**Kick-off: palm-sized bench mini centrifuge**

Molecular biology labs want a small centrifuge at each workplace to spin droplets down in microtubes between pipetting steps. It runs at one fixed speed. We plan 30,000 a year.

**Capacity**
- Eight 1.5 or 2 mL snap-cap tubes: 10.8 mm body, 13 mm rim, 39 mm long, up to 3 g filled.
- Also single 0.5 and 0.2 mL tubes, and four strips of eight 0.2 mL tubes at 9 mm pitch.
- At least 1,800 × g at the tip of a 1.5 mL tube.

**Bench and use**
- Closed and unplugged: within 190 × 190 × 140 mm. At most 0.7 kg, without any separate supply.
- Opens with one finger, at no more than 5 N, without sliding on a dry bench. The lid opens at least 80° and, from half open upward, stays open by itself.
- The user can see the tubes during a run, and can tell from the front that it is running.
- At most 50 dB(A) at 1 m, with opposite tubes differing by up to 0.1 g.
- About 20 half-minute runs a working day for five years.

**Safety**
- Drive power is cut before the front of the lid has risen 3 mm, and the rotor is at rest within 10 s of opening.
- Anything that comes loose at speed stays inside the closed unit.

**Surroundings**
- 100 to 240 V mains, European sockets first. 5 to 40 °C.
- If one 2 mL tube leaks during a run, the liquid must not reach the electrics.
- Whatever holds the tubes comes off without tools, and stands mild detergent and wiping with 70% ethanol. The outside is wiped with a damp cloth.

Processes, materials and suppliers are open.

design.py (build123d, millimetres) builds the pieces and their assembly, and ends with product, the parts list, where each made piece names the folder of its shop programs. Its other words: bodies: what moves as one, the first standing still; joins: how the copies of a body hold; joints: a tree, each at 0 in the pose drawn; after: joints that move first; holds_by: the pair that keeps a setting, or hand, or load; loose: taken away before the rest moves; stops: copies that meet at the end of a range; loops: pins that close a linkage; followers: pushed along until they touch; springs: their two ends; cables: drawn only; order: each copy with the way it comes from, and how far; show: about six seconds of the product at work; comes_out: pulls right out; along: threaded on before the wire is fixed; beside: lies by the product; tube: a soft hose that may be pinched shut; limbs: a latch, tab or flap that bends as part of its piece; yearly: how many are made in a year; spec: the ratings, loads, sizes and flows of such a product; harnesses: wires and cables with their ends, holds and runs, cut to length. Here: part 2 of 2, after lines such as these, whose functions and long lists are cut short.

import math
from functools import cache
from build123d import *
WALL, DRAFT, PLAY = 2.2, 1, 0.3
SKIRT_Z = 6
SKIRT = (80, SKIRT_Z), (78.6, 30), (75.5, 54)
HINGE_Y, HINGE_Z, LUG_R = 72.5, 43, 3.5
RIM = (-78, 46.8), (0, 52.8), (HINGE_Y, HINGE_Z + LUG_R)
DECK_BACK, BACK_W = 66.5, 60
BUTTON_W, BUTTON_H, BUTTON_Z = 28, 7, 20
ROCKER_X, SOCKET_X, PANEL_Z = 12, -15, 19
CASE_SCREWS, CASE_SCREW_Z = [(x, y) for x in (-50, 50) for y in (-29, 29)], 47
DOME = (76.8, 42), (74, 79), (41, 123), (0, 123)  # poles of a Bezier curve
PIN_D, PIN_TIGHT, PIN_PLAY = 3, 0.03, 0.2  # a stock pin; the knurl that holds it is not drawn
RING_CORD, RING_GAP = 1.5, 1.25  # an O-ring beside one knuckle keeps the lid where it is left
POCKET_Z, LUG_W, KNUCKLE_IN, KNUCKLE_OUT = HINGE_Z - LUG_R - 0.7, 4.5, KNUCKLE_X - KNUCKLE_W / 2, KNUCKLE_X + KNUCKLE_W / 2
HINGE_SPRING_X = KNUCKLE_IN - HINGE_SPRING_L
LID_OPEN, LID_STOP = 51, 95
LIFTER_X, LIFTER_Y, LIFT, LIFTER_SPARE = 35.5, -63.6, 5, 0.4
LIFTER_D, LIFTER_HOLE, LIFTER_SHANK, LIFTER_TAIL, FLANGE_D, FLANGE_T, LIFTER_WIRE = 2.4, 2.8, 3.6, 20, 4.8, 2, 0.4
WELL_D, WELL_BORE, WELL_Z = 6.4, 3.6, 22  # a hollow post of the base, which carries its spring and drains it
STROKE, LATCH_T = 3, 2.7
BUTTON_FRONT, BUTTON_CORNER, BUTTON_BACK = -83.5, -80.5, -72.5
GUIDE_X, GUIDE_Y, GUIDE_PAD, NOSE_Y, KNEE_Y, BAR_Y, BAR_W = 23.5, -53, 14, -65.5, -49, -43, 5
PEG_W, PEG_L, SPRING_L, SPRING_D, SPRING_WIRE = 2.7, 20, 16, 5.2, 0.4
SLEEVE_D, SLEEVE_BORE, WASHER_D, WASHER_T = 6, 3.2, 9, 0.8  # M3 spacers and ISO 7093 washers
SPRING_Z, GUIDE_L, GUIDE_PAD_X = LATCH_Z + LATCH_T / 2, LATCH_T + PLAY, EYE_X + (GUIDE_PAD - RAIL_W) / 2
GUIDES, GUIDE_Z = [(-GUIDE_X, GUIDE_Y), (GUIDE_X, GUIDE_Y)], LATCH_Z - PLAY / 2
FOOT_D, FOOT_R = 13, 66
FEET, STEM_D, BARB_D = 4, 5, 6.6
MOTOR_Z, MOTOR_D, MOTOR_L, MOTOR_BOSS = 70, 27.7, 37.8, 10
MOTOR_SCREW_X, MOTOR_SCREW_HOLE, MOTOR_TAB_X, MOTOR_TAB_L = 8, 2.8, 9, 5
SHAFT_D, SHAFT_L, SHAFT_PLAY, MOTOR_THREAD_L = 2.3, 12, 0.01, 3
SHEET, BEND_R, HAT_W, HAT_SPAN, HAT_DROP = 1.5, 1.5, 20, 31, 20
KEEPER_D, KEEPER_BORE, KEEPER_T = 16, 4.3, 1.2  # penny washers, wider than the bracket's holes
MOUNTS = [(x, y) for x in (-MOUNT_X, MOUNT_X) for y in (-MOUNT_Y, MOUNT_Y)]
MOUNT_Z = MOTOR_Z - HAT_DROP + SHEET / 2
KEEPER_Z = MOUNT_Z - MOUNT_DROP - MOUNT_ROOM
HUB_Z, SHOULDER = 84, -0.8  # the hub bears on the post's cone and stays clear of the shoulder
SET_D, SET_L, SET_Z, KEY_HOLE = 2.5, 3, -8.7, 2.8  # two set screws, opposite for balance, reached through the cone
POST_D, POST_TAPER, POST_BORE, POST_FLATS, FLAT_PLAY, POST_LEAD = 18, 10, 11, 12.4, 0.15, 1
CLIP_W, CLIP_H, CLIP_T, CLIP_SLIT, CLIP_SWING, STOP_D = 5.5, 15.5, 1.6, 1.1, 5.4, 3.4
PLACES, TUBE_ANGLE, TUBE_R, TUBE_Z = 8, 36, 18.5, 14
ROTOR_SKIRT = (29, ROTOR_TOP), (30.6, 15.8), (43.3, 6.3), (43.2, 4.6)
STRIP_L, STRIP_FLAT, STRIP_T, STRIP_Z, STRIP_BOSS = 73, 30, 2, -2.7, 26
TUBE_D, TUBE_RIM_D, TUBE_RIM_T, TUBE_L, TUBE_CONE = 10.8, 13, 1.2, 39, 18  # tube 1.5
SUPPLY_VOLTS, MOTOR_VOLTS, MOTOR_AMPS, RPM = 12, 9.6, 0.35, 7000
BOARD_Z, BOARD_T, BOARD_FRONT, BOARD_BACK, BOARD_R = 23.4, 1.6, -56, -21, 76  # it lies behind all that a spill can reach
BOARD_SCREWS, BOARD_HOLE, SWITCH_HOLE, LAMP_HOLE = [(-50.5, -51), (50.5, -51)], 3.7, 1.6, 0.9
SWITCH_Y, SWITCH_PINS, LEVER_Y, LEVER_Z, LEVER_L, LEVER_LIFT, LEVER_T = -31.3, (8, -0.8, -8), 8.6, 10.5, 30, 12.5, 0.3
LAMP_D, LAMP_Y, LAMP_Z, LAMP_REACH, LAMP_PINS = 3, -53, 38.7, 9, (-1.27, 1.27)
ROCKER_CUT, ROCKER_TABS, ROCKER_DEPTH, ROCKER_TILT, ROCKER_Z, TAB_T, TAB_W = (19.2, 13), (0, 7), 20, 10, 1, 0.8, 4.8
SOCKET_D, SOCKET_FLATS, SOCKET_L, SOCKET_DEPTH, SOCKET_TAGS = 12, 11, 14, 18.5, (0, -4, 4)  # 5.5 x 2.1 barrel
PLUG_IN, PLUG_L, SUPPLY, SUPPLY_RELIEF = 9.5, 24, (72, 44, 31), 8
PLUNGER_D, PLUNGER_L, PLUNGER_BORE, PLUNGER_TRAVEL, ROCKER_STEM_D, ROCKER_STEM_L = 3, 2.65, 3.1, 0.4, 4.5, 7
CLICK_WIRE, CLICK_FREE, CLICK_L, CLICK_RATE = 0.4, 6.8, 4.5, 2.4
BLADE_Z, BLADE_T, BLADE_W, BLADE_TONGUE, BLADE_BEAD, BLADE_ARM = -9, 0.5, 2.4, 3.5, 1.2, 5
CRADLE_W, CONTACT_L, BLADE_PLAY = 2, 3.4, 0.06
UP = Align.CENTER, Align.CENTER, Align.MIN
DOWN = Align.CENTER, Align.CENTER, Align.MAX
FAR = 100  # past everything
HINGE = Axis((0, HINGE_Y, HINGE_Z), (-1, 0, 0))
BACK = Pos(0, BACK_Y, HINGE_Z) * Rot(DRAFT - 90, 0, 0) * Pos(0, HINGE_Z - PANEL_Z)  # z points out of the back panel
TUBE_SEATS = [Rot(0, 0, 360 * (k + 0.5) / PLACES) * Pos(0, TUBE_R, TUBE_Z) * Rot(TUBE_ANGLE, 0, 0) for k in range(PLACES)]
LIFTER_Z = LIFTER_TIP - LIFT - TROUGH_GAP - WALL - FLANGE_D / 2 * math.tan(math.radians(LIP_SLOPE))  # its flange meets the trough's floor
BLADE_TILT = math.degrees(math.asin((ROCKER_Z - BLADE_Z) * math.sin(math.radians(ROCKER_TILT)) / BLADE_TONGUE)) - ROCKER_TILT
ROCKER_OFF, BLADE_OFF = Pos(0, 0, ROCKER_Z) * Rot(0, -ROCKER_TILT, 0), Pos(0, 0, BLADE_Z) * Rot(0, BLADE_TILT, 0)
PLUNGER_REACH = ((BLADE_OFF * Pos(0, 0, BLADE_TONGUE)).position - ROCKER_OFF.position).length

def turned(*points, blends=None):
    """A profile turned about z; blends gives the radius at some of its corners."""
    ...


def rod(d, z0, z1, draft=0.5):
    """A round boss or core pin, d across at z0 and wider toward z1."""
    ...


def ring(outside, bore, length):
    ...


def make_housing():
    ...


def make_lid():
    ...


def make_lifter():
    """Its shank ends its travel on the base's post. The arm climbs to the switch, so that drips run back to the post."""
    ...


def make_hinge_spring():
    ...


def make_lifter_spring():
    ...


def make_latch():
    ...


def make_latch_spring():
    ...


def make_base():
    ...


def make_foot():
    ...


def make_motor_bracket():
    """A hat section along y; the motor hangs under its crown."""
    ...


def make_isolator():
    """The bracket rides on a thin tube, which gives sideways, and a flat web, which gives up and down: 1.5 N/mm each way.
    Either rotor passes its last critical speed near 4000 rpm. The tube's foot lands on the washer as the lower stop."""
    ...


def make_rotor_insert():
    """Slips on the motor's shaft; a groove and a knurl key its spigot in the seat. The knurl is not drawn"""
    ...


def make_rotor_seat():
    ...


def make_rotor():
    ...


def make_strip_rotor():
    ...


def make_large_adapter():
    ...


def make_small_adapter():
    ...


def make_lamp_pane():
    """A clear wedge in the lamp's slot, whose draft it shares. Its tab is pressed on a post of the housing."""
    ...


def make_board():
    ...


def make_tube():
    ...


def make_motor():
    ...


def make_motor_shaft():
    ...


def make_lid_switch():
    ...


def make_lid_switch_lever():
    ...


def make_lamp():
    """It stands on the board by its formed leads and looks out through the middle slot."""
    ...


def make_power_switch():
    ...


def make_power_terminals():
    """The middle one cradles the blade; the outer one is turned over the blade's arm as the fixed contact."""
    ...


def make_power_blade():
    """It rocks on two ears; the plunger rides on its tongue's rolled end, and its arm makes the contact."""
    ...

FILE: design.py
def make_power_plunger():
    with BuildPart() as plunger:
        with Locations((0, 0, -CLICK_L)):
            Cylinder(PLUNGER_D / 2, PLUNGER_L, align=DOWN)
        with Locations((0, 0, -PLUNGER_REACH)):  # a socket for the blade's tongue
            Cylinder((BLADE_BEAD + BLADE_PLAY) / 2, PLUNGER_BORE, rotation=(90, 0, 0), mode=Mode.SUBTRACT)
    return plunger.part


def make_power_spring():
    return ring(PLUNGER_D, PLUNGER_D - 2 * CLICK_WIRE, CLICK_L)


def make_power_rocker():
    half = 8.3
    with BuildPart() as rocker:
        with BuildSketch(Plane.XZ):
            Circle(half)
            Polygon((0, 1.3), *[(x * half, z) for x, z in ((1, 2.8), (1, -2), (-1, -2), (-1, 2.8))], align=None, mode=Mode.INTERSECT)
        extrude(amount=5.5, both=True)
        Cylinder(0.6, 12.1, rotation=(90, 0, 0))
        Cylinder(ROCKER_STEM_D / 2, ROCKER_STEM_L, align=DOWN)
        Cylinder(PLUNGER_BORE / 2, ROCKER_STEM_L, align=DOWN, mode=Mode.SUBTRACT)
    return rocker.part


def make_socket():
    with BuildPart() as socket:
        Cylinder(SOCKET_D / 2, SOCKET_L, align=DOWN)
        Box(SOCKET_D, SOCKET_FLATS, FAR, mode=Mode.INTERSECT)
        add(turned((0, 0), (6.9, 0), (6.9, 1.5), (6.4, 2), (0, 2)))
        add(rod(6.3, -8, 2, 0), mode=Mode.SUBTRACT)
    return socket.part


def make_socket_contacts():
    with BuildPart() as contacts:
        add(rod(2, -8, 1, 0))
        with Locations(*[(0, y, -SOCKET_L) for y in SOCKET_TAGS]):
            Box(2.2, 0.4, SOCKET_DEPTH - SOCKET_L, align=DOWN)
    return contacts.part


def make_socket_nut():
    with BuildPart() as nut:
        with BuildSketch(Plane.XY.offset(-2)):
            RegularPolygon(7, 6, major_radius=False, rotation=30)
            Circle(SOCKET_D / 2, mode=Mode.SUBTRACT)
        extrude(amount=-4.3)
    return nut.part


def make_plug():
    with BuildPart() as plug:
        add(turned((0, 2 - PLUG_IN), (2.75, 2 - PLUG_IN), (2.75, 2), (4.75, 2), (4.75, 17), (2.8, PLUG_L), (0, PLUG_L)))
        add(rod(2.1, -PLUG_IN, 2, 0), mode=Mode.SUBTRACT)
    return plug.part


def make_power_supply():
    """It lies on its side, with its Europlug toward +y and its lead toward +x."""
    length, depth, _ = SUPPLY
    with BuildPart() as supply:
        Box(*SUPPLY)
        fillet(supply.edges(), 4)
        with BuildSketch(Plane.XZ.offset(-depth / 2)):
            SlotOverall(35.2, 13.6)
        extrude(amount=-17)
        with BuildSketch(Plane.XZ.offset(-depth / 2)):
            with GridLocations(18.6, 0, 2, 1):
                Circle(2)
        extrude(amount=-36)
        with Locations(Location((length / 2, 0, 0), (0, 90, 0))):
            Cone(3.8, 2.8, SUPPLY_RELIEF, align=UP)
    return supply.part


def make_set_screw():
    with BuildPart() as screw:
        Cylinder(SET_D / 2, SET_L, align=DOWN)
        chamfer(screw.edges().sort_by(Axis.Z)[0], 0.3)
        with BuildSketch():
            RegularPolygon(0.65, 6, major_radius=False)
        extrude(amount=-1.2, mode=Mode.SUBTRACT)
    return screw.part


def make_screw(d, length, head, high, point):
    with BuildPart() as screw:
        add(turned((0, -length), (max(d / 2 - point / 2, 0.3), -length), (d / 2, point - length), (d / 2, 0), (head / 2, 0), (head / 2, high), (0, high), blends={(head / 2, high): 1}))
        with Locations((0, 0, high)):
            with PolarLocations(0, 2, angular_range=180):
                Box(d, 0.7, d, mode=Mode.SUBTRACT)
    return screw.part


def make_hinge_pin():
    with BuildPart() as pin:
        Cylinder(PIN_D / 2, BACK_W, align=UP)
        chamfer(pin.edges().filter_by(GeomType.CIRCLE), 0.6)
    return pin.part


# Places
OVER = Rot(180, 0, 0)
LID = Pos(HINGE.position) * Rot(-LID_OPEN, 0, 0) * Pos(-HINGE.position)
ON_PIN = Pos(0, HINGE_Y, HINGE_Z) * Rot(0, 90, 0)  # z runs along the hinge
LIFTER, LIFTER_SPRING = Pos(LIFTER_X, LIFTER_Y, LIFTER_Z), Pos(LIFTER_X, LIFTER_Y, WELL_Z)
ROTOR = Pos(0, 0, HUB_Z) * Rot(0, 0, 90)
SET_SCREWS = [ROTOR * Pos(0, side * (SHAFT_D / 2 + SET_L), SET_Z) * Rot(-side * 90, 0, 0) for side in (-1, 1)]
SWITCH, LAMP = Pos(LIFTER_X, SWITCH_Y, BOARD_Z + BOARD_T), Pos(0, LAMP_Y - LAMP_REACH, LAMP_Z) * Rot(90, 0, 0)
ROCKER, SOCKET = BACK * Pos(ROCKER_X, 0), BACK * Pos(SOCKET_X, 0)
TOGGLE, BLADE = ROCKER * ROCKER_OFF, ROCKER * BLADE_OFF
KEEPERS, GUIDE_STACKS = [Pos(x, y, KEEPER_Z) * OVER for x, y in MOUNTS], [Pos(x, y, GUIDE_Z) for x, y in GUIDES]

POWER_SUPPLY = Pos(-66, 102, SUPPLY[2] / 2)  # the supply, the spare rotor and the adapters lie behind the unit
STRIP = Pos(-67, 197, -STRIP_Z)
ADAPTERS = [[Pos(x, y, TUBE_RIM_T) * place * OVER for place in GridLocations(14, 14, 2, 4)] for x, y in ((-119, 208), (-15, 170))]


def at(place, *point):
    return [round(v, 3) for v in (place * Pos(*point)).position]


def way(place, *direction):
    return [round(v, 4) for v in (place * Pos(*direction)).position - place.position]


def copies(name, first, last):
    return [f"{name}-{k}" for k in range(first, last + 1)]


def made(folder, material, finish, **more):
    return {"folder": folder, "material": material, "finish": finish, **more}


def bought(name, material, finish, grams, **more):
    return {"bought": name, "material": material, "finish": finish, "grams": grams, **more}


def thread(male, d, pitch, x, z0, z1):
    return {"male": male, "d": d, "pitch": pitch, "from": [x, 0, z0], "to": [x, 0, z1]}


def tags(copy, by, place, tips):
    """A harness end on a unit's terminals, which point along its -z."""
    pins = {str(k): at(place, *tip) for k, tip in enumerate(tips, 1)}
    return {"on": copy, "by": by, "at": [sum(v) / len(tips) for v in zip(*pins.values())], "out": way(place, 0, 0, -1), "pins": pins}


MOTOR = "small brushed DC motor 385, 12 V, 9500 rpm"
LID_SWITCH = "subminiature changeover microswitch with 30 mm lever, 20 x 10, 5 A, PCB"  # it switches 1.5 mm before its stop
POWER_SWITCH = f"rectangular rocker switch 21 x 15, cut-out 19.2 x 13, 1-pole, 6 A, 3 N, with its spring of free length {CLICK_FREE}, {CLICK_RATE} N/mm"
DC_SOCKET = "DC barrel socket, panel 5.5 x 2.1, M12, 12 V 2 A"
TUBES, ISOLATORS = copies("Tube", 1, PLACES), copies("Isolator", 1, 4)
FRICTION = ["Friction ring-1", "Lid-1"]
CLIPS = ["clip 1", "clip 2", ["Rotor seat-1", "Rotor-1"]]
ROTOR_GRIP, LID_GRIP = at(ROTOR, 0, -ROTOR_SKIRT[2][0], 5.5), at(LID, 0, 1 - DOME[0][0], RIM[0][1] + 2)
ABOVE, BELOW, BEHIND = [0, 0, 1], [0, 0, -1], way(BACK, 0, 0, 1)

product = {
    "name": "Palm mini centrifuge, 8 x 1.5/2 mL",
    "yearly": 30000,
    "pieces": {
        "Housing": made("housing", "ABS", "white plastic"),
        "Lid": made("lid", "PC", "clear #4a3578"),
        "Latch": made("latch", "acetal (POM)", "black plastic"),
        "Base": made("base", "ABS", "black plastic"),
        "Foot": made("foot", "rubber NBR", "black rubber"),
        "Lifter": made("lifter", "acetal (POM)", "white plastic"),
        "Lifter spring": made("lifter_spring", "stainless steel 304", "stainless steel"),
        "Latch spring": made("latch_spring", "stainless steel 304", "stainless steel"),
        "Hinge spring": made("hinge_spring", "stainless steel 304", "stainless steel"),
        "Rotor seat": made("rotor_seat", "acetal (POM)", "black plastic"),
        "Rotor insert": made("rotor_insert", "brass C360", "brass"),
        "Rotor": made("rotor", "PA6-GF30", "black plastic"),
        "Strip rotor": made("strip_rotor", "PA6-GF30", "black plastic"),
        "Large adapter": made("large_adapter", "PP", "black plastic"),
        "Small adapter": made("small_adapter", "PP", "black plastic"),
        "Motor bracket": made("motor_bracket", "steel DC01", "zinc steel"),
        "Isolator": made("isolator", "rubber NR", "black rubber"),
        "Drive board": made("drive_board", "FR4", "green"),
        "Lamp pane": made("lamp_pane", "PC", "clear"),
        "Tube": bought("microcentrifuge tube 1.5 mL with snap cap", "PP", "clear", 1, prop=True),
        "Motor": bought(MOTOR, "steel", "zinc steel", 75, threads=[thread(False, 2.5, 0.45, x, 0, -MOTOR_THREAD_L) for x in (-MOTOR_SCREW_X, MOTOR_SCREW_X)]),
        "Motor shaft": bought(MOTOR, "steel", "steel", 0.5),
        "Lid switch": bought(LID_SWITCH, "pbt", "black plastic", 1.4),
        "Lid switch lever": bought(LID_SWITCH, "stainless steel 301", "stainless steel", 0.2),
        "Power switch": bought(POWER_SWITCH, "pa66", "black plastic", 1.8),
        "Power rocker": bought(POWER_SWITCH, "pa66", "black plastic", 0.9),
        "Power spring": bought(POWER_SWITCH, "spring steel", "steel", 0.06),
        "Power plunger": bought(POWER_SWITCH, "acetal (POM)", "white plastic", 0.03),
        "Power blade": bought(POWER_SWITCH, "brass, silver-plated", "silver", 0.09),
        "Power terminals": bought(POWER_SWITCH, "brass, silver-plated", "silver", 0.85),
        "Socket": bought(DC_SOCKET, "pa6, glass-filled", "black plastic", 2, threads=[thread(True, SOCKET_D, 1, 0, -SOCKET_L, 0)]),
        "Socket contacts": bought(DC_SOCKET, "brass, nickel-plated", "nickel", 0.4),
        "Socket nut": bought(DC_SOCKET, "brass, nickel-plated", "nickel", 2, threads=[thread(False, SOCKET_D, 1, 0, -6.3, -2)]),
        "Power supply": bought("slim plug-in power supply 230 V to 12 V, 2 A, 24 W, DC plug 5.5 x 2.1", "black plastic", "black plastic", 85),  # takes 100 to 240 V
        "Plug": bought("DC plug 5.5 x 2.1, moulded on its lead", "pvc", "black plastic", 4),
        "Lamp": bought("blue LED, 3 mm, leads formed at a right angle", "epoxy", "clear #3060ff", 0.2),
        "Hinge pin": bought(f"knurled hinge pin {PIN_D} x {BACK_W}, straight knurl at one end", "stainless steel 304", "stainless steel", 3.3),
        "Friction ring": bought(f"O-ring {PIN_D} x {RING_CORD}, 90 Shore A", "rubber EPDM", "black rubber", 0.03),
        "Latch guide": bought("aluminium round spacer M3 x 3, plain, outside 6", "aluminium", "plain aluminium", 0.16),
        "Washer": bought("large or penny washer ISO7093 M3, 9 x 0.8, zinc steel", "steel", "zinc steel", 0.35),
        "Mount washer": bought("large or penny washer M4, 16 x 1.2, zinc steel", "steel", "zinc steel", 1.8),
        "Motor screw": {"bought": "ISO7045 M2.5x4"},  # with a locking patch on its thread
        "Set screw": {"bought": "ISO4026 M2.5x3"},  # likewise
        "Large screw": {"bought": "TAPPING 3.5x13"},
        "Small screw": {"bought": "TAPPING 2.9x13"},
    },
    "bodies": {"frame": ["Housing-1"], "lid": ["Lid-1"], "latch": ["Latch-1"], "lifter": ["Lifter-1"], "lever": ["Lid switch lever-1"], "rocker": ["Power rocker-1", "Power spring-1"],
               "plunger": ["Power plunger-1"], "blade": ["Power blade-1"],
               "spindle": ["Motor shaft-1", "Rotor insert-1", "Rotor seat-1", *copies("Set screw", 1, 2)], "rotor": ["Rotor-1", *TUBES[1:]], "tube": TUBES[:1], "plug": ["Plug-1"]},
    "joins": [["Hinge pin-1", "Housing-1", "press"], ["Power switch-1", "Housing-1", "snap"], ["Rotor seat-1", "Rotor insert-1", "overmould"],
              ["Lid switch-1", "Drive board-1", "solder"], ["Lamp-1", "Drive board-1", "solder"], ["Lamp pane-1", "Housing-1", "press"],
              *[[foot, "Base-1", "snap"] for foot in copies("Foot", 1, FEET)], *[[mount, "Motor bracket-1", "snap"] for mount in ISOLATORS],
              *[[mount, "Housing-1", "press"] for mount in ISOLATORS],
              *[[tube, "Rotor-1", "rests"] for tube in TUBES[1:]]],
    "joints": [
        {"name": "button", "type": "slide", "on": "frame", "moves": "latch", "at": [0, BUTTON_FRONT, BUTTON_Z], "axis": [0, 1, 0], "range": [0, STROKE]},
        {"name": "lid", "type": "hinge", "on": "frame", "moves": "lid", "at": list(HINGE.position), "axis": list(HINGE.direction),
         "range": [-LID_OPEN, LID_STOP - LID_OPEN], "holds_by": FRICTION, "after": {"button": STROKE}},  # shutting, it cams the latch aside itself
        {"name": "lifter", "type": "slide", "on": "frame", "moves": "lifter", "at": list(LIFTER.position), "axis": BELOW, "range": [0, LIFT + LIFTER_SPARE]},
        {"name": "interlock", "type": "hinge", "on": "frame", "moves": "lever", "at": at(SWITCH, 0, LEVER_Y, LEVER_Z), "axis": [1, 0, 0], "range": [0, 10.5]},
        {"name": "power", "type": "hinge", "on": "frame", "moves": "rocker", "at": at(TOGGLE, 0, 0, 0), "axis": way(ROCKER, 0, 1, 0), "range": [0, 2 * ROCKER_TILT]},
        {"name": "plunger", "type": "slide", "on": "rocker", "moves": "plunger", "at": at(TOGGLE, 0, 0, -CLICK_L), "axis": way(TOGGLE, 0, 0, 1), "range": [0, PLUNGER_TRAVEL]},
        {"name": "contact", "type": "hinge", "on": "frame", "moves": "blade", "at": at(BLADE, 0, 0, 0), "axis": way(ROCKER, 0, -1, 0), "range": [0, 2 * BLADE_TILT]},
        {"name": "run", "type": "hinge", "on": "frame", "moves": "spindle", "at": [0, 0, MOTOR_Z], "axis": ABOVE},
        {"name": "rotor", "type": "slide", "on": "spindle", "moves": "rotor", "at": [0, 0, HUB_Z], "axis": ABOVE, "range": [0, CLIP_H + 1], "comes_out": True,
         "holds_by": ["clip 1", "Rotor-1"], "after": {"lid": LID_STOP - LID_OPEN}},
        {"name": "tube", "type": "slide", "on": "rotor", "moves": "tube", "at": at(ROTOR * TUBE_SEATS[0], 0, 0, 0), "axis": way(ROTOR * TUBE_SEATS[0], 0, 0, 1), "range": [0, 170], "loose": True,
         "after": {"lid": LID_STOP - LID_OPEN}},
        {"name": "plug", "type": "slide", "on": "frame", "moves": "plug", "at": at(SOCKET, 0, 0, 2), "axis": BEHIND, "range": [0, PLUG_IN + 2], "loose": True},
    ],
    "limbs": [{"name": f"clip {k}", "of": "Rotor seat-1", "box": [[-CLIP_W / 2 - 0.5, min(ys), SHOULDER + 0.2], [CLIP_W / 2 + 0.5, max(ys), CLIP_H + 1]],
               "at": at(ROTOR, 0, side * (POST_FLATS - CLIP_T) / 2, SHOULDER), "axis": way(ROTOR, side, 0, 0), "range": [0, CLIP_SWING]}
              for k, side in ((1, 1), (2, -1)) for ys in [(side * 4, side * 8)]],
    "stops": [{"joint": "lid", "at": -LID_OPEN, "between": ["Lid-1", "Housing-1"]}, {"joint": "lid", "at": LID_STOP - LID_OPEN, "between": ["Lid-1", "Housing-1"]},
              {"joint": "button", "at": 0, "between": ["Latch-1", "Latch guide-1"]}, {"joint": "button", "at": STROKE, "between": ["Latch-1", "Latch guide-1"]},
              {"joint": "lifter", "at": 0, "between": ["Lifter-1", "Housing-1"]}, {"joint": "lifter", "at": LIFT + LIFTER_SPARE, "between": ["Lifter-1", "Base-1"]},
              {"joint": "power", "at": 0, "between": ["Power blade-1", "Power switch-1"]}, {"joint": "power", "at": 2 * ROCKER_TILT, "between": ["Power blade-1", "Power terminals-1"]},
              {"joint": "rotor", "at": 0, "between": ["Rotor-1", "Rotor seat-1"]}],
    "loops": [{"between": ["plunger", "blade"], "at": at(BLADE, 0, 0, BLADE_TONGUE), "axis": way(ROCKER, 0, 1, 0)}],
    "followers": [{"joint": "lifter", "between": ["Lifter-1", "Lid-1"], "toward": -1}, {"joint": "interlock", "between": ["Lid switch lever-1", "Lifter-1"], "toward": -1},
                  *[{"joint": f"clip {k}", "between": [f"clip {k}", "Rotor-1"], "toward": -1} for k in (1, 2)]],
    "springs": [{"copy": "Latch spring-1", "from": ["frame", [0, BAR_Y + SPRING_L, SPRING_Z]], "to": ["latch", [0, BAR_Y, SPRING_Z]]},
                {"copy": "Lifter spring-1", "from": ["frame", list(LIFTER_SPRING.position)], "to": ["lifter", at(LIFTER, 0, 0, -FLANGE_T)]},
                {"copy": "Power spring-1", "from": ["rocker", at(TOGGLE, 0, 0, 0)], "to": ["plunger", at(TOGGLE, 0, 0, -CLICK_L)]},
                {"copy": "Hinge spring-1", "from": ["frame", at(ON_PIN, 0, 0, HINGE_SPRING_X)], "to": ["lid", at(ON_PIN, 0, 0, KNUCKLE_IN)]}],
    "harnesses": [
        {"name": "Lead",
         "ends": {"supply": {"on": "Power supply-1", "by": "mould", "at": at(POWER_SUPPLY, SUPPLY[0] / 2 + SUPPLY_RELIEF, 0, 0), "out": [1, 0, 0]},
                  "plug": {"on": "Socket-1", "drawn": "Plug-1", "by": "barrel", "at": at(SOCKET, 0, 0, PLUG_L), "out": BEHIND}},
         "runs": [["supply", 135, [10, 98, 8], [32, 110, 8], [18, 128, 16], [-6, 125, 22], "plug"]],
         "cables": [{"kind": "2x0.35 DC cable", "d": 3.5, "from": "supply", "to": "plug", "amps": 1.6}]},
        {"name": "Supply", "after": "Large screw-6",
         "ends": {"socket": tags("Socket contacts-1", "solder", SOCKET, [(0, y, -SOCKET_DEPTH) for y in SOCKET_TAGS[:2]]),
                  "rocker": tags("Power terminals-1", "spade 4.8", ROCKER, [(x, 0, -ROCKER_DEPTH) for x in ROCKER_TABS]),
                  "board": {"board": "Drive board-1", "ref": "J1"}},
         "holds": {"fork": {"at": [-22, 26, PANEL_Z], "along": [0.6, 0.8, 0]}},
         "runs": [["board", 55, "fork"], ["fork", 35, "socket"], ["fork", 50, "rocker"]],
         "wires": [["+12V", "socket.1", "rocker.1", "AWG22 red", 1.6], ["IN", "rocker.2", "board.1", "AWG22 red", 1.6], ["GND", "socket.2", "board.2", "AWG22 black", 1.6]]},
        {"name": "Motor", "after": "@drive",
         "ends": {"motor": tags("Motor-1", "solder", Pos(0, 0, MOTOR_Z), [(x, 0, -MOTOR_L - MOTOR_TAB_L) for x in (MOTOR_TAB_X, -MOTOR_TAB_X)]),
                  "board": {"board": "Drive board-1", "ref": "J2", "after": "Large screw-6"}},
         "holds": {"can": {"tie": "Motor-1", "at": [0, MOTOR_D / 2 + 1.5, MOTOR_Z - MOTOR_L + 5], "along": BELOW}},  # keeps the shaking off the solder
         "runs": [["board", 90, [19, 8, 30], [12, 23, 42], [4, 20, 49], "can", 50, [0, 12, 14], "motor"]],
         "wires": [["MOTOR", "board.1", "motor.1", "AWG24 red", MOTOR_AMPS], ["GND", "board.3", "motor.2", "AWG24 black", MOTOR_AMPS]]},
    ],
    "beside": ["Power supply-1", "Strip rotor-1", *copies("Large adapter", 1, PLACES), *copies("Small adapter", 1, PLACES)],
    "order": [
        {"put": ["Housing-1"]},
        {"put": ["Lamp pane-1"], "from": BELOW, "travel": 45},
        {"group": "drive", "steps": [
            {"put": ["Motor bracket-1"]},
            {"put": ISOLATORS, "from": BELOW, "travel": 12},
            {"put": ["Motor-1", "Motor shaft-1"], "from": BELOW, "travel": 45},
            {"put": copies("Motor screw", 1, 2), "from": ABOVE, "travel": 20}]},
        {"put": ["@drive"], "from": BELOW, "travel": 80},
        {"put": copies("Mount washer", 1, 4), "from": BELOW, "travel": 45},
        {"put": copies("Large screw", 1, 4), "from": BELOW, "travel": 55},
        {"group": "release", "steps": [{"put": ["Latch-1"]}, {"put": ["Latch spring-1"], "from": [0, 1, 0], "travel": 25}]},
        {"put": ["@release"], "path": [[0, 7.5, 0], [0, 0, -45]]},
        {"put": copies("Latch guide", 1, 2), "from": BELOW, "travel": 45},
        {"put": copies("Washer", 1, 2), "from": BELOW, "travel": 45},
        {"put": copies("Small screw", 1, 2), "from": BELOW, "travel": 55},
        {"put": ["Lifter-1"], "from": BELOW, "travel": 45},
        {"put": ["Power switch-1", "Power rocker-1", "Power spring-1", "Power plunger-1", "Power blade-1", "Power terminals-1"], "from": BEHIND, "travel": 25},
        {"put": ["Socket-1", "Socket contacts-1"], "from": BEHIND, "travel": 25},
        {"put": ["Socket nut-1"], "path": [way(BACK, 0, 0, -18), [0, 0, -30]]},
        {"group": "board", "steps": [{"put": ["Drive board-1"]}, {"put": ["Lid switch-1", "Lid switch lever-1"], "from": ABOVE, "travel": 10},
                                     {"put": ["Lamp-1"], "from": ABOVE, "travel": 10}]},
        {"put": ["@board"], "from": BELOW, "travel": 45},
        {"put": copies("Large screw", 5, 6), "from": BELOW, "travel": 35},
        {"group": "seat", "steps": [{"put": ["Rotor insert-1"]}, {"put": ["Rotor seat-1"], "from": ABOVE, "travel": 10}]},  # moulded over it, not put on
        {"put": ["@seat"], "from": ABOVE, "travel": 25},
        *[{"put": [screw], "from": way(place, 0, 0, 1), "travel": 28} for screw, place in zip(copies("Set screw", 1, 2), SET_SCREWS)],
        {"put": ["Lifter spring-1"], "from": BELOW, "travel": 30},
        {"group": "bottom", "steps": [{"put": ["Base-1"]}, {"put": copies("Foot", 1, FEET), "from": BELOW, "travel": 10}]},
        {"put": ["@bottom"], "from": BELOW, "travel": 40},
        {"put": copies("Small screw", 3, 6), "from": BELOW, "travel": 50},
        {"put": ["Rotor-1"], "from": ABOVE, "travel": 20},
        *[{"put": [tube], "from": way(ROTOR * seat, 0, 0, 1), "travel": 45} for tube, seat in zip(TUBES, TUBE_SEATS)],
        {"put": ["Lid-1"], "from": [0, 0.8, 0.6], "travel": 80},
        {"put": ["Friction ring-1", "Hinge spring-1"], "from": [0, 1, 0], "travel": 15},
        {"put": ["Hinge pin-1"], "from": [1, 0, 0], "travel": 70},
        {"put": ["Plug-1"], "from": BEHIND, "travel": 15},
        {"put": ["Power supply-1", "Strip rotor-1", *copies("Large adapter", 1, PLACES), *copies("Small adapter", 1, PLACES)], "from": ABOVE, "travel": 20},
    ],
    "spec": {
        "grams": 500, "volts": SUPPLY_VOLTS, "watts": 20, "rpm": RPM, "rcf": 2680,  # at the strip rotor's corners; the round rotor gives about 2250
        "mates": [["Rotor-1", "tube 1.5 hole"], ["Large adapter-1", "tube 0.5 hole"], ["Small adapter-1", "tube 0.2 hole"], ["Strip rotor-1", "pitch 9"]],
        "wetted": ["Tube-1", "Rotor-1", "Strip rotor-1", "Large adapter-1", "Small adapter-1"], "meets": ["water", "ethanol"], "range_c": [5, 40],
        "acts": [
            {"act": "plug in", "joint": "plug", "from": PLUG_IN, "to": 0, "grip": "Plug-1", "at": at(SOCKET, 0, 0, 10), "hold": "Housing-1", "by": ["the socket's spring contact"],
             "curve": [[PLUG_IN, 0], [6.5, 8], [0, 6]], "source": "usual for such a socket"},
            {"act": "key press", "joint": "power", "from": 0, "to": 2 * ROCKER_TILT, "grip": "Power rocker-1", "at": at(ROCKER, 6.5, 0, 4.6), "hold": "Housing-1",
             "by": ["Power spring-1", ["Power plunger-1", "Power blade-1"]], "curve": [[0, 3.1], [5, 1.6], [11, 0], [15, -1.1], [19.9, -2.6], [20, 3]], "source": "worked"},
            {"act": "press the release button", "joint": "button", "from": 0, "to": STROKE, "grip": "Latch-1", "at": [0, BUTTON_FRONT, BUTTON_Z], "hold": "Housing-1",
             "by": ["Latch spring-1", ["Latch-1", "Latch guide-1"]], "curve": [[0, 2.6], [2, 3.3], [2.1, 2.3], [STROKE, 2.6]], "source": "worked"},  # with the lid latched
            {"act": "swing the lid open", "joint": "lid", "from": 0, "to": LID_STOP - LID_OPEN, "grip": "Lid-1", "at": LID_GRIP, "hold": "Housing-1",
             "by": [FRICTION, "Hinge spring-1"], "curve": [[0, 0.5], [11, 0.4], [44, 0.15]], "source": "worked"},
            {"act": "push the rotor on", "joint": "rotor", "from": CLIP_H + 1, "to": 0, "grip": "Rotor-1", "at": ROTOR_GRIP, "hold": "Housing-1",
             "by": CLIPS, "curve": [[16.5, -0.35], [14.5, -0.35], [11, 7], [10, 1.5], [1, 1.5], [0, -2]], "source": "worked"},
            {"act": "tube into hole", "joint": "tube", "from": TUBE_L, "to": 0, "grip": "Tube-1", "at": at(ROTOR * TUBE_SEATS[0], 0, 0, TUBE_RIM_T + 1), "hold": "Rotor-1",
             "by": [["Tube-1", "Rotor-1"]], "curve": [[TUBE_L, 0.01], [0, 0.01]], "source": "worked"},
            {"act": "shut the lid", "joint": "lid", "from": LID_STOP - LID_OPEN, "to": -LID_OPEN, "grip": "Lid-1", "at": LID_GRIP, "hold": "Housing-1",
             "by": [FRICTION, "Hinge spring-1", "Lifter spring-1", "Latch spring-1", ["Lid-1", "Latch-1"], "the bought lid switch"],
             "curve": [[44, 0.65], [11, 0.4], [-48, 0], [-49, 1.6], [-50, 6], [-50.6, 3.5], [-51, 3.3]], "source": "worked"},
            {"act": "raise a tube by its cone", "joint": "tube", "from": 0, "to": 8, "grip": "Tube-1", "at": at(ROTOR * TUBE_SEATS[0], 0, 0, 10 - TUBE_L), "hold": "Rotor-1",
             "by": [["Tube-1", "Rotor-1"]], "curve": [[0, 0.01], [8, 0.01]], "source": "worked"},
            {"act": "tube from hole", "joint": "tube", "from": 8, "to": TUBE_L, "grip": "Tube-1", "at": at(ROTOR * TUBE_SEATS[0], 0, 0, TUBE_RIM_T), "hold": "Rotor-1",
             "by": [["Tube-1", "Rotor-1"]], "curve": [[8, 0.01], [TUBE_L, 0.01]], "source": "worked"},
            {"act": "pull the rotor off", "joint": "rotor", "from": 0, "to": CLIP_H + 1, "grip": "Rotor-1", "at": ROTOR_GRIP, "hold": "Housing-1",
             "by": CLIPS, "curve": [[0, 5], [0.7, 13], [1.3, 2], [10, 2], [12.5, 0.35], [16.5, 0.35]], "source": "worked"},
            {"act": "lift", "mate": "bench", "grip": "Housing-1", "at": [SKIRT[0][0] - 1, 0, SKIRT_Z], "by": ["its weight"], "curve": [[0, 0], [1, 4.5], [50, 4.5]], "source": "worked"},
        ]},
    "show": [{"move": {"power": 2 * ROCKER_TILT, "lid": 5 - LID_OPEN}, "seconds": 1}, {"move": {"button": STROKE}, "seconds": 0.15},
             {"move": {"lid": -LID_OPEN}, "seconds": 0.2}, {"move": {"button": 0}, "seconds": 0.15}, {"light": True, "seconds": 0.1},
             {"move": {"run": 2880}, "seconds": 2.8, "steady": True}, {"move": {"button": STROKE}, "seconds": 0.3}, {"light": False, "seconds": 0.1},
             {"move": {"lid": 0}, "seconds": 0.8}, {"move": {"button": 0}, "seconds": 0.3}],
}

if __name__ == "__main__":
    tube, foot, isolator = make_tube(), make_foot(), make_isolator()
    large_adapter, small_adapter = make_large_adapter(), make_small_adapter()
    guide, washer, keeper = ring(SLEEVE_D, SLEEVE_BORE, GUIDE_L), ring(WASHER_D, SLEEVE_BORE, WASHER_T), ring(KEEPER_D, KEEPER_BORE, KEEPER_T)
    small_screw, large_screw, motor_screw = make_screw(2.9, 13, 5.5, 2.4, 2.3), make_screw(3.5, 13, 6.6, 2.9, 2.8), make_screw(2.5, 4, 5, 2.1, 0.3)
    assembly = Compound(children=[
        Pos() * make_housing(),  # Housing-1
        LID * make_lid(),  # Lid-1
        Pos() * make_latch(),  # Latch-1
        Pos() * make_base(),  # Base-1
        *[place * foot for place in PolarLocations(FOOT_R, FEET)],  # Foot
        ON_PIN * Pos(0, 0, -BACK_W / 2) * make_hinge_pin(),  # Hinge pin-1
        ON_PIN * Pos(0, 0, KNUCKLE_OUT + RING_GAP / 2) * Solid.make_torus((PIN_D + RING_CORD) / 2, RING_CORD / 2),  # Friction ring-1
        ON_PIN * Pos(0, 0, HINGE_SPRING_X) * make_hinge_spring(),  # Hinge spring-1
        LIFTER * make_lifter(),  # Lifter-1
        LIFTER_SPRING * make_lifter_spring(),  # Lifter spring-1
        Pos(0, BAR_Y, SPRING_Z) * Rot(-90, 0, 0) * make_latch_spring(),  # Latch spring-1
        ROTOR * make_rotor_seat(),  # Rotor seat-1
        ROTOR * make_rotor_insert(),  # Rotor insert-1
        *[place * make_set_screw() for place in SET_SCREWS],  # Set screw
        ROTOR * make_rotor(),  # Rotor-1
        *[ROTOR * seat * tube for seat in TUBE_SEATS],  # Tube
        Pos(0, 0, MOTOR_Z) * make_motor(),  # Motor-1
        Pos(0, 0, MOTOR_Z) * make_motor_shaft(),  # Motor shaft-1
        Pos(0, 0, MOTOR_Z) * Rot(0, 0, 90) * make_motor_bracket(),  # Motor bracket-1
        *[Pos(x, 0, MOTOR_Z + SHEET) * motor_screw for x in (-MOTOR_SCREW_X, MOTOR_SCREW_X)],  # Motor screw
        *[Pos(x, y, MOUNT_Z) * isolator for x, y in MOUNTS],  # Isolator
        *[place * keeper for place in KEEPERS],  # Mount washer
        *[place * guide for place in GUIDE_STACKS],  # Latch guide
        *[place * OVER * washer for place in GUIDE_STACKS],  # Washer
        *[place * Pos(0, 0, KEEPER_T) * large_screw for place in KEEPERS],  # Large screw
        *[Pos(x, y, BOARD_Z) * OVER * large_screw for x, y in BOARD_SCREWS],  # Large screw
        *[place * Pos(0, 0, -WASHER_T) * OVER * small_screw for place in GUIDE_STACKS],  # Small screw
        *[Pos(x, y, CASE_SCREW_Z - WALL) * OVER * small_screw for x, y in CASE_SCREWS],  # Small screw
        Pos(0, 0, BOARD_Z) * make_board(),  # Drive board-1
        SWITCH * make_lid_switch(),  # Lid switch-1
        SWITCH * make_lid_switch_lever(),  # Lid switch lever-1
        LAMP * make_lamp(),  # Lamp-1
        Pos() * make_lamp_pane(),  # Lamp pane-1
        ROCKER * make_power_switch(),  # Power switch-1
        ROCKER * make_power_terminals(),  # Power terminals-1
        TOGGLE * make_power_rocker(),  # Power rocker-1
        TOGGLE * Pos(0, 0, -CLICK_L) * make_power_spring(),  # Power spring-1
        TOGGLE * make_power_plunger(),  # Power plunger-1
        BLADE * make_power_blade(),  # Power blade-1
        SOCKET * make_socket(),  # Socket-1
        SOCKET * make_socket_contacts(),  # Socket contacts-1
        SOCKET * Pos(0, 0, 2 - WALL) * make_socket_nut(),  # Socket nut-1
        SOCKET * make_plug(),  # Plug-1
        POWER_SUPPLY * make_power_supply(),  # Power supply-1
        STRIP * make_strip_rotor(),  # Strip rotor-1
        *[place * large_adapter for place in ADAPTERS[0]],  # Large adapter
        *[place * small_adapter for place in ADAPTERS[1]],  # Small adapter
    ])
